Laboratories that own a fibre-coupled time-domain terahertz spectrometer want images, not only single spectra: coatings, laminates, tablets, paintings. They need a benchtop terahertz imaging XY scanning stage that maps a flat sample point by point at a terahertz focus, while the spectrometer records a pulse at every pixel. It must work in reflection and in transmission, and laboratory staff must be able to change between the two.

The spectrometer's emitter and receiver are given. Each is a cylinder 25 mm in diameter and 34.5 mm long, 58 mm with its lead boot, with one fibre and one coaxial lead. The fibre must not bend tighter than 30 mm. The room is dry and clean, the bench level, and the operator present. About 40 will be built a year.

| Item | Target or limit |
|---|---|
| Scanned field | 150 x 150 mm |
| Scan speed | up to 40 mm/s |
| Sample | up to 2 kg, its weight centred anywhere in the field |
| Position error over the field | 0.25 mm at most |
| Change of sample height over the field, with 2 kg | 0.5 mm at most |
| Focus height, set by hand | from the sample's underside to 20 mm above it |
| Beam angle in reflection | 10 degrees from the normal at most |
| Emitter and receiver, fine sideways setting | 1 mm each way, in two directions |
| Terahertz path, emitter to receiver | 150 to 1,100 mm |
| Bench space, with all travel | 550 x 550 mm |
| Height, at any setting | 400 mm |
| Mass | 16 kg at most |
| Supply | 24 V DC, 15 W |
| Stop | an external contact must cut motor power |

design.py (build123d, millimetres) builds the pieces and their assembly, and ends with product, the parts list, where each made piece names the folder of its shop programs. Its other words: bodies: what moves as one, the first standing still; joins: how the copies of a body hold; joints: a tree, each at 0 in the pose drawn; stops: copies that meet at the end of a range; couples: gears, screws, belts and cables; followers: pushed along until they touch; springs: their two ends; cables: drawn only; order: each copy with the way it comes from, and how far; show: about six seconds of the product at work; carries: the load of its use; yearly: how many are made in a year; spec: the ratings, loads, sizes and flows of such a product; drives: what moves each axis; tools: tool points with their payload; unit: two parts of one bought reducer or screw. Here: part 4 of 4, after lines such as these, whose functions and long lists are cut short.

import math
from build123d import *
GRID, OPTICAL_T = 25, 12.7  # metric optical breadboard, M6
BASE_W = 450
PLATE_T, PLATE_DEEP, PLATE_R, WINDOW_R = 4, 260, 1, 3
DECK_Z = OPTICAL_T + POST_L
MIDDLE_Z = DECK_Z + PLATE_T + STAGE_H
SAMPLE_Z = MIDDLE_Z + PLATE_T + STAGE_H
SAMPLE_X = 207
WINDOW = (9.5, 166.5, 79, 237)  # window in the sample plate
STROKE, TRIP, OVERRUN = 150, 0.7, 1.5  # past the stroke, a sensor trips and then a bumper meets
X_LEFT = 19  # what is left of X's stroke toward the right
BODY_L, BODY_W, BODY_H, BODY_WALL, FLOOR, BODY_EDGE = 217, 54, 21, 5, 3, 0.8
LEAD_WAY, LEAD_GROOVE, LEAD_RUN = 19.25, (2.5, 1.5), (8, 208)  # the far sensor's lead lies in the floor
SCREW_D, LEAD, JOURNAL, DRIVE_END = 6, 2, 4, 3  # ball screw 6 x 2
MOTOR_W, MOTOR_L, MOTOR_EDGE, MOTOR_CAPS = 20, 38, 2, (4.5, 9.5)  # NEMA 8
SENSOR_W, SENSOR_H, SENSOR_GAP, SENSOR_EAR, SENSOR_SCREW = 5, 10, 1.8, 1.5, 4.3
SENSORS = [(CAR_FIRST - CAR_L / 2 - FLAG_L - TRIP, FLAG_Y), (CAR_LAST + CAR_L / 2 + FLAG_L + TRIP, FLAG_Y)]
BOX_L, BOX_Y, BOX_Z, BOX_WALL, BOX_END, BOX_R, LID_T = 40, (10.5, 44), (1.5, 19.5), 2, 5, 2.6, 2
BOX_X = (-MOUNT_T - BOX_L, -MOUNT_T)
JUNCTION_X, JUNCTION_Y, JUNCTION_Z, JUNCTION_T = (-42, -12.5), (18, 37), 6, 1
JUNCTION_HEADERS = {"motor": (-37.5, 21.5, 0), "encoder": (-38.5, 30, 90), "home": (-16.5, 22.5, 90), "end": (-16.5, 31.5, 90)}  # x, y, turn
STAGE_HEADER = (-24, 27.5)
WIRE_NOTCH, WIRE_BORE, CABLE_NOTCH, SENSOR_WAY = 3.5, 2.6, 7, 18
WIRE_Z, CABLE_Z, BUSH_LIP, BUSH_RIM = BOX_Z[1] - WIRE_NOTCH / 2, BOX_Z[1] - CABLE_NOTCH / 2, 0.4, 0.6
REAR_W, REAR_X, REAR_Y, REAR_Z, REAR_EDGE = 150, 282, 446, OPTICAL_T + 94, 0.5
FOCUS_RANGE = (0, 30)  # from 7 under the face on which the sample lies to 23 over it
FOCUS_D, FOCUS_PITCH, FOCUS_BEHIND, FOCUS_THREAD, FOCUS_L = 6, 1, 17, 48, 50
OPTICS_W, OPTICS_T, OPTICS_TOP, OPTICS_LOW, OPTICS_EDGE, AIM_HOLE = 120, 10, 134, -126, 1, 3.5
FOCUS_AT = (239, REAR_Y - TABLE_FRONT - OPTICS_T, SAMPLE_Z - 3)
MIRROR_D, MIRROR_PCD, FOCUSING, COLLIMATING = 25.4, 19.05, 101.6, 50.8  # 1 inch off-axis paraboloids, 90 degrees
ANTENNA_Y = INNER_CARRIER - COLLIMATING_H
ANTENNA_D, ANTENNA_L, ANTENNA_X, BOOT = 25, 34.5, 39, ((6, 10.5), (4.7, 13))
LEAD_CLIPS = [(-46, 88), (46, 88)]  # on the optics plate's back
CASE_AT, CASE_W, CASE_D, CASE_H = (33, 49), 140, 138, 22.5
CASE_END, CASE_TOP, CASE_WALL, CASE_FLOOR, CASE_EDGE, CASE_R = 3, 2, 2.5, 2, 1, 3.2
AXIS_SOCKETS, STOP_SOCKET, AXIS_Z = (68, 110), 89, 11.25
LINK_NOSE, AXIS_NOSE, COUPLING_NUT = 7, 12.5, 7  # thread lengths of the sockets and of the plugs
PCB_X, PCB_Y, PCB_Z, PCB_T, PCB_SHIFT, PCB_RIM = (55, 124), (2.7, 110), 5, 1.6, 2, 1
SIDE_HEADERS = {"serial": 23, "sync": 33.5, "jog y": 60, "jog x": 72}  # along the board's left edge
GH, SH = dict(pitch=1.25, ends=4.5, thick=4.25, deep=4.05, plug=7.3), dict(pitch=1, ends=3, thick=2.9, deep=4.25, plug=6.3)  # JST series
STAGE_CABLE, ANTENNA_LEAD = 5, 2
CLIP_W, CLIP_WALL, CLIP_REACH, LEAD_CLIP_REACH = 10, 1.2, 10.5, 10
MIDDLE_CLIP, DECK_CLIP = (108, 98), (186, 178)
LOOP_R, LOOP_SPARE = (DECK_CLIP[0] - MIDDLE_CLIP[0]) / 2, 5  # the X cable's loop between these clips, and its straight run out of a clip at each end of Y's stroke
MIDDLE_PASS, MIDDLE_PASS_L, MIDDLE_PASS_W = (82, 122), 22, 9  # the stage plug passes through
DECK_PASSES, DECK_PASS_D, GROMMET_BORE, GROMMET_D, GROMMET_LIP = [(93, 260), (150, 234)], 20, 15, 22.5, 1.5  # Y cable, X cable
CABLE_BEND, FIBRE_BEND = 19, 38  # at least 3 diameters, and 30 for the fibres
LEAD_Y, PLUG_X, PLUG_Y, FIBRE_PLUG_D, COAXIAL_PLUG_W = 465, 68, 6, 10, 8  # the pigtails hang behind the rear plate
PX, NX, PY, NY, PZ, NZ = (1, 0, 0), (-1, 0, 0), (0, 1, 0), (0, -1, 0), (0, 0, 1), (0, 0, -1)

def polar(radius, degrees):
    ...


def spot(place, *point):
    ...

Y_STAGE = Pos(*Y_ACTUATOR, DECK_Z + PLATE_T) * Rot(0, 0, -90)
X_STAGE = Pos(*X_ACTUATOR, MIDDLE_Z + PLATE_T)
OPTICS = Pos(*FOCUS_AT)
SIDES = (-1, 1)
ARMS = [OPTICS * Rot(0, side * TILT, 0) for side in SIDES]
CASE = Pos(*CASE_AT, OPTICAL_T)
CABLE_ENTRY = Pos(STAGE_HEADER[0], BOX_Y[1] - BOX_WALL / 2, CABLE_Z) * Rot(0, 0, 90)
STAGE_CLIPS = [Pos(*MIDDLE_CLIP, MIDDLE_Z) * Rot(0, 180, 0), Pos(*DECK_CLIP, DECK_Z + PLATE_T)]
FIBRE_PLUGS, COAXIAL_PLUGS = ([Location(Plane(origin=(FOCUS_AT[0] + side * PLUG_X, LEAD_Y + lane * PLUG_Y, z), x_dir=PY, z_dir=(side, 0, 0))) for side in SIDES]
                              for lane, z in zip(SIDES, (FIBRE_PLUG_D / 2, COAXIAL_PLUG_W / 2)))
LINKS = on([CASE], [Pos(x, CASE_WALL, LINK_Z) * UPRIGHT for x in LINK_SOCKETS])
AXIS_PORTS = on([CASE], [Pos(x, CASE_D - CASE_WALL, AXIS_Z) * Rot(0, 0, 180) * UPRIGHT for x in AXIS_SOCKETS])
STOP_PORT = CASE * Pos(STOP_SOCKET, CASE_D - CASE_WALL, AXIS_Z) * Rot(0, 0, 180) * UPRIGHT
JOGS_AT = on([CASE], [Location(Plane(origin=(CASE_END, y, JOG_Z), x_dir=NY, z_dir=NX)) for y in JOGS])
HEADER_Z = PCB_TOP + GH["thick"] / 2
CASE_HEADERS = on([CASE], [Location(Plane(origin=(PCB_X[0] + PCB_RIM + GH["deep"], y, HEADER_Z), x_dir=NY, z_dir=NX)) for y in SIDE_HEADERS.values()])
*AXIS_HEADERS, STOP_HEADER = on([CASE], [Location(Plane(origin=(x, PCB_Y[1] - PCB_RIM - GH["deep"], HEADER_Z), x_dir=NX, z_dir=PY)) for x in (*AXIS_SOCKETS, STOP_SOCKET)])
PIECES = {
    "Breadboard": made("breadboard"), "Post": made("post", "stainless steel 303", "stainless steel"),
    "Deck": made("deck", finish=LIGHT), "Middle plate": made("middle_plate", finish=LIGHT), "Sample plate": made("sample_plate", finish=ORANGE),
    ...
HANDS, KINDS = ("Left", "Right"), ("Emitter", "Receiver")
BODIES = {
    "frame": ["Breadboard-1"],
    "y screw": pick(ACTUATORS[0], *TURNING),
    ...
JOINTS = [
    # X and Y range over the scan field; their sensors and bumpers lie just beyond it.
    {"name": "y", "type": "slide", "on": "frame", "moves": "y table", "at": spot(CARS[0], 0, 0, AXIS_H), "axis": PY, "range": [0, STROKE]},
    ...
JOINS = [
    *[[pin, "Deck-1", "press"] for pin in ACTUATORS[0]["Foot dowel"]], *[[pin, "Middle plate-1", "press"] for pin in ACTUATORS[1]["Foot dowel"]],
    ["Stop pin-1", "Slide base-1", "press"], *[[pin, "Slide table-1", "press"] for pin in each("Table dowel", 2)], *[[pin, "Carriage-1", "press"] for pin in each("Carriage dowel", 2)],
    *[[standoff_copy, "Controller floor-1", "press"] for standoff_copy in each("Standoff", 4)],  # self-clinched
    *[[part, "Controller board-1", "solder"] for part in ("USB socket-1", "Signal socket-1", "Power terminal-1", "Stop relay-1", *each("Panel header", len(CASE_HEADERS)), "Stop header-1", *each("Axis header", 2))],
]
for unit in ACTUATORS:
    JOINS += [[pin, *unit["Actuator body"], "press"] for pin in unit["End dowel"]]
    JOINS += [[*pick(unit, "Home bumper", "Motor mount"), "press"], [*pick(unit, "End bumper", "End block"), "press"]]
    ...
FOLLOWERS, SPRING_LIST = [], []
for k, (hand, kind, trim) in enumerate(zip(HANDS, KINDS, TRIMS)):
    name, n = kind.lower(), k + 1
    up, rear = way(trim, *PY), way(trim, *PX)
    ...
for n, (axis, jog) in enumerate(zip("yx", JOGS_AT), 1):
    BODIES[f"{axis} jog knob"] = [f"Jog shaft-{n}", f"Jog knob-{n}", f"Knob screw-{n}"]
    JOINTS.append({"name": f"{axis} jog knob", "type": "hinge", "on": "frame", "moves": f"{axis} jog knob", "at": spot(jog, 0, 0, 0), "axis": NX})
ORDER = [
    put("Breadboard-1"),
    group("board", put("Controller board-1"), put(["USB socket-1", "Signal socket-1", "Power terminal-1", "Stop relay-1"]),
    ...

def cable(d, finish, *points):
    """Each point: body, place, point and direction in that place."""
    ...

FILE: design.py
def actuator_wires(body_name, stage):
    """Motor, encoder and both limit sensors to the junction board, and the stage cable's bare cores."""
    top = JUNCTION_Z + JUNCTION_T + SH["plug"]
    (mx, my, _), (ex, ey, _), (hx, hy, _), (fx, fy, _) = JUNCTION_HEADERS.values()
    (home, y), (far, _) = SENSORS
    sunk_in, side, inside, (sx, sy) = FLOOR - LEAD_GROOVE[1] + 0.6, SENSOR_W / 2, BOX_X[1] - BOX_END, STAGE_HEADER
    route = lambda d, finish, *points: cable(d, finish, *[(body_name, stage, p, v) for p, v in points])
    return [
        route(1.4, "red plastic", ((mx, MOTOR_W / 2, WIRE_Z), PY), ((mx, my - 4.5, WIRE_Z), PY), ((mx, my, top), NZ)),
        route(1.2, "grey plastic", ((-53, MOTOR_W / 2, WIRE_Z), PY), ((-53, ey - 6, WIRE_Z), PY), ((BOX_X[0] - 0.5, ey, WIRE_Z), PX), ((ex - 4.5, ey, WIRE_Z), PX), ((ex, ey, top), NZ)),
        route(1, "grey plastic", ((home - side, y, FLOOR + 2), NX), ((1, SENSOR_WAY - 0.7, WIRE_Z), NX), ((inside, SENSOR_WAY - 0.7, WIRE_Z), NX), ((hx, hy - 1, top), NZ)),
        route(1, "grey plastic", ((far - side, LEAD_WAY, FLOOR + 0.6), NX), ((far - 9, LEAD_WAY, sunk_in), NX), ((home - side, LEAD_WAY, sunk_in), NX), ((1, SENSOR_WAY + 0.7, WIRE_Z), NX),
              ((inside, SENSOR_WAY + 0.7, WIRE_Z), NX), ((fx, fy - 8, WIRE_Z), PY), ((fx, fy - 4.5, WIRE_Z), PY), ((fx, fy, top), NZ)),
        route(1.2, "grey plastic", ((sx, sy, JUNCTION_Z + JUNCTION_T + GH["plug"]), PZ), ((sx, sy + 4, WIRE_Z + 0.5), PY), ((sx, BOX_Y[1] - BOX_WALL - 1, CABLE_Z), PY)),
    ]


def antenna_lead(k, lane, plug):
    """An antenna's fibre or coaxial lead."""
    side, (x, z), beside = SIDES[k], LEAD_CLIPS[k], lane * ANTENNA_LEAD / 2
    tip, behind = ANTENNA_X + ANTENNA_L + sum(long for _, long in BOOT), OPTICS_T + CLIP_WALL + ANTENNA_LEAD
    hanging = (FOCUS_AT[0] + side * (PLUG_X - FIBRE_BEND), LEAD_Y + beside)
    return cable(ANTENNA_LEAD, "#3a3a3a rubber", (KINDS[k].lower(), ARMS[k], (side * tip, ANTENNA_Y, FOCUSING + beside), (side, 0, 0)),
                 ("head", ARMS[k], (side * (tip + FIBRE_BEND), ANTENNA_Y + FIBRE_BEND, FOCUSING + beside), PY),
                 ("head", OPTICS, (x + side * (OPTICS_W / 2 + 4), -FIBRE_BEND, z + CLIP_W + beside), (-side, 1.3, 0.2)),
                 *[("head", OPTICS, (x + side * (along - beside), behind, z + along + beside), (-side, 0, -1)) for along in polar(CLIP_W / 2, 135)[::-1]],
                 ("frame", HERE, (*hanging, REAR_Z + REAR_W / 2 - GRID), NZ), ("frame", HERE, (*hanging, FIBRE_BEND + FIBRE_PLUG_D / 2), NZ), ("frame", plug, (0, 0, 0), PZ))


def clipped(body_name, clip, toward):
    """A stage cable's way through its clip, along y."""
    return [(body_name, clip, (0, toward * end * CLIP_W / 2, CLIP_WALL + STAGE_CABLE / 2), (0, toward, 0)) for end in SIDES]


def rolling_loop():
    """From the middle plate's clip a half circle down to the deck, and a straight run back to the deck's clip."""
    high, low = (spot(clip, 0, 0, CLIP_WALL + STAGE_CABLE / 2)[2] for clip in STAGE_CLIPS)
    x, y, fall = MIDDLE_CLIP[0] + LOOP_R, MIDDLE_CLIP[1] - CLIP_W / 2 - LOOP_SPARE, (high - low) / 2
    arc = [(polar(LOOP_R, degrees), polar(1, degrees + 90)) for degrees in (225, 270, 315, 360)]
    return [("frame", HERE, (x + u, y + v, high - fall * (1 + u / LOOP_R)), (du, dv, -fall * du / LOOP_R)) for (u, v), (du, dv) in arc]


def from_box(body_name, stage):
    return [(body_name, stage * CABLE_ENTRY, (x, 0, 0), PX) for x in (-BOX_WALL, BOX_WALL)]


def into_controller(port, grommet_at):
    """Down through the deck, and round into the plug."""
    end = AXIS_NOSE - COUPLING_NUT + 36
    return [("frame", HERE, (*grommet_at, DECK_Z - 2 * CABLE_BEND), NZ), ("frame", port, (0, CABLE_BEND, end + CABLE_BEND), NY), ("frame", port, (0, 0, end), NZ)]


def inner_lead(d, port, start, header, *points):
    """From a panel part to its header, by a loop whose points are the controller's."""
    return cable(d, "grey plastic", ("frame", port, start, NZ), *[("frame", CASE, p, v) for p, v in points], ("frame", header, (0, 0, GH["plug"]), NZ))


def rear_lead(d, port, x, header, wide):
    """Forward over the board, round, back, and round again into the header."""
    front, rear, high = PCB_Y[1] - 4, PCB_Y[1] + 5, CASE_H - CASE_TOP - 3
    return inner_lead(d, port, TAIL, header, ((x, front, high), NY), ((x + wide / 2, front - abs(wide) / 2, high), (wide, 0, 0)), ((x + wide, front, high), PY),
                      ((x + wide, rear, high - 2), (0, 1, -0.3)), ((x + wide / 2, rear + abs(wide) / 2, HEADER_Z + 1.5), (-wide, 0, -4)), ((x, rear, HEADER_Z), NY))


HERE, TAIL = Pos(0, 0, 0), (0, 0, -8)
# Rails: 24 V, 2 A from an outside adapter at the power terminal, behind a 1.5 A fuse; 5 V, 0.5 A from the board's converter;
#   the motor rail, 0.6 A, is the 24 V behind the relay and a soft start. The loop through the stop socket holds the relay in:
#   by its bridging plug, or by a stop button plugged in instead.
# Y and X motor, 0.6 A a phase: one chopper driver each, set to 0.3 A, by axis header, axis socket, stage cable and junction board.
#   The stage cable has five twisted pairs of 0.14 mm2 in a screen, which meets the case by its plug's shell.
# Y and X encoder (A, B) and two limit sensors an axis, 5 V: controller inputs behind RC filters, by the same stage cable. There are no brakes and no fan.
# Jog encoders, sync socket and serial socket, 5 V: controller pins, by four panel leads; the fifth reaches the stop socket.
# Emitter (100 V bias) and receiver: the spectrometer feeds and reads them by their own pigtails.
(Y_PASS, X_PASS), DECK_TOP, ON_MIDDLE = DECK_PASSES, DECK_Z + PLATE_T, MIDDLE_Z + PLATE_T + STAGE_CABLE / 2
CABLES = [
    *actuator_wires("frame", Y_STAGE), *actuator_wires("y table", X_STAGE),
    cable(STAGE_CABLE, "black rubber", *from_box("frame", Y_STAGE), ("frame", HERE, (*Y_PASS, DECK_Z + PLATE_T / 2), NZ), *into_controller(AXIS_PORTS[0], Y_PASS)),
    cable(STAGE_CABLE, "black rubber", *from_box("y table", X_STAGE), ("y table", HERE, (50, 104, ON_MIDDLE + 3), (0, 1, -0.25)), ("y table", HERE, (68, MIDDLE_PASS[1], ON_MIDDLE + 0.5), (1, 0, -0.2)),
          ("y table", HERE, (*MIDDLE_PASS, MIDDLE_Z + PLATE_T / 2), (1, 0, -0.6)), ("y table", HERE, (100, 117, MIDDLE_Z - 5), (1, -0.8, 0)),
          *clipped("y table", STAGE_CLIPS[0], -1), *rolling_loop(), *clipped("frame", STAGE_CLIPS[1], 1), ("frame", HERE, (X_PASS[0] + 20, X_PASS[1] - 20, DECK_TOP + 12), (-1, 1.2, 0.1)),
          ("frame", HERE, (*X_PASS, DECK_Z + PLATE_T / 2), (-0.3, 0.3, -1)), *into_controller(AXIS_PORTS[1], (X_PASS[0] - 5, X_PASS[1] + 8))),
    *[rear_lead(3, port, x, header, side * 18) for port, x, header, side in zip(AXIS_PORTS, AXIS_SOCKETS, AXIS_HEADERS, SIDES)],
    rear_lead(2, STOP_PORT, STOP_SOCKET, STOP_HEADER, -15),
    inner_lead(2, LINKS[1], TAIL, CASE_HEADERS[0], ((43.5, 24, 17), PY), ((30, 36, 17), NX), ((17, 26, 14), (0, -1, -0.3)), ((26, 16, 7), PX), ((44, SIDE_HEADERS["serial"], HEADER_Z), PX)),
    inner_lead(2, LINKS[0], TAIL, CASE_HEADERS[1], ((20, 48, 12), PY), ((27, 55, 11), PX), ((34, 48, 10), NY), ((44, SIDE_HEADERS["sync"], HEADER_Z), PX)),
    inner_lead(2, JOGS_AT[0], (0, 0, -6.5), CASE_HEADERS[2], ((17, 34, 7), PY), ((15, 80, 5), PY), ((23, 88, 5), PX), ((31, 80, 5), NY), ((44, SIDE_HEADERS["jog y"], HEADER_Z), PX)),
    inner_lead(2, JOGS_AT[1], (0, 0, -6.5), CASE_HEADERS[3], ((17, 63, 16), PY), ((17, 95, 17), PY), ((25, 103, 17), PX), ((33, 95, 17), NY), ((46, SIDE_HEADERS["jog x"], HEADER_Z), PX)),
    *[antenna_lead(k, lane, plugs[k]) for k in range(2) for lane, plugs in zip(SIDES, (FIBRE_PLUGS, COAXIAL_PLUGS))],
]
WINDOW_MIDDLE = [SAMPLE_X + (WINDOW[0] + WINDOW[1]) / 2, (WINDOW[2] + WINDOW[3]) / 2, SAMPLE_Z + PLATE_T]

product = {
    "name": "Terahertz imaging XY scanning stage",
    "yearly": 40,
    "pieces": PIECES,
    "bodies": BODIES,
    "joins": JOINS,
    "joints": JOINTS,
    "stops": [{"joint": "focus", "at": end, "between": ["Slide table-1", "Stop pin-1"]} for end in FOCUS_RANGE],
    "couples": [*[{"follows": f"{axis} screw", "drive": axis, "ratio": -360 / LEAD, "between": [f"Ball screw-{n}", f"Ball nut-{n}"], "unit": True} for n, axis in enumerate("yx", 1)],
                {"follows": "focus", "drive": "focus screw", "ratio": FOCUS_PITCH / 360, "between": ["Focus nut-1", "Focus screw-1"]}],
    "followers": FOLLOWERS,
    "springs": SPRING_LIST,
    # A third of the motor's 0.03 N m gives 28 N on the 2 mm lead, and half of it 42 N; 40 mm/s is 1,200 rpm.
    "drives": [{"joint": axis, "by": [f"Motor stator-{n}", f"Motor rotor-{n}"], "rated": 25, "peak": 42, "speed": 40, "brake": False} for n, axis in enumerate("yx", 1)],
    # The sample lies loose over the window; its weight is taken at the window's far edge
    "tools": [{"on": "Sample plate-1", "at": [SAMPLE_X + WINDOW[1], *WINDOW_MIDDLE[1:]], "payload_kg": 2}],
    "carries": [{"on": ["Sample plate-1"], "newtons": 20}],
    "cables": CABLES,
    "order": ORDER,
    "show": [{"move": {"focus lock": 180}, "seconds": 0.3}, {"move": {"focus screw": 20 * 360 / FOCUS_PITCH}, "seconds": 0.7}, {"move": {"focus lock": 0, "x": X_LEFT}, "seconds": 0.3},
             *[step for line in range(4) for step in ({"move": {"x": X_LEFT - STROKE * (1 - line % 2)}, "seconds": 0.9, "steady": True},
                                                      {"move": {"y": (line + 1) * STROKE / 3 if line < 3 else 0}, "seconds": 0.35 if line < 3 else 0.8})]],
    "spec": {"size": [BASE_W, None, None], "grams": 14000, "volts": 24, "watts": 15},
}
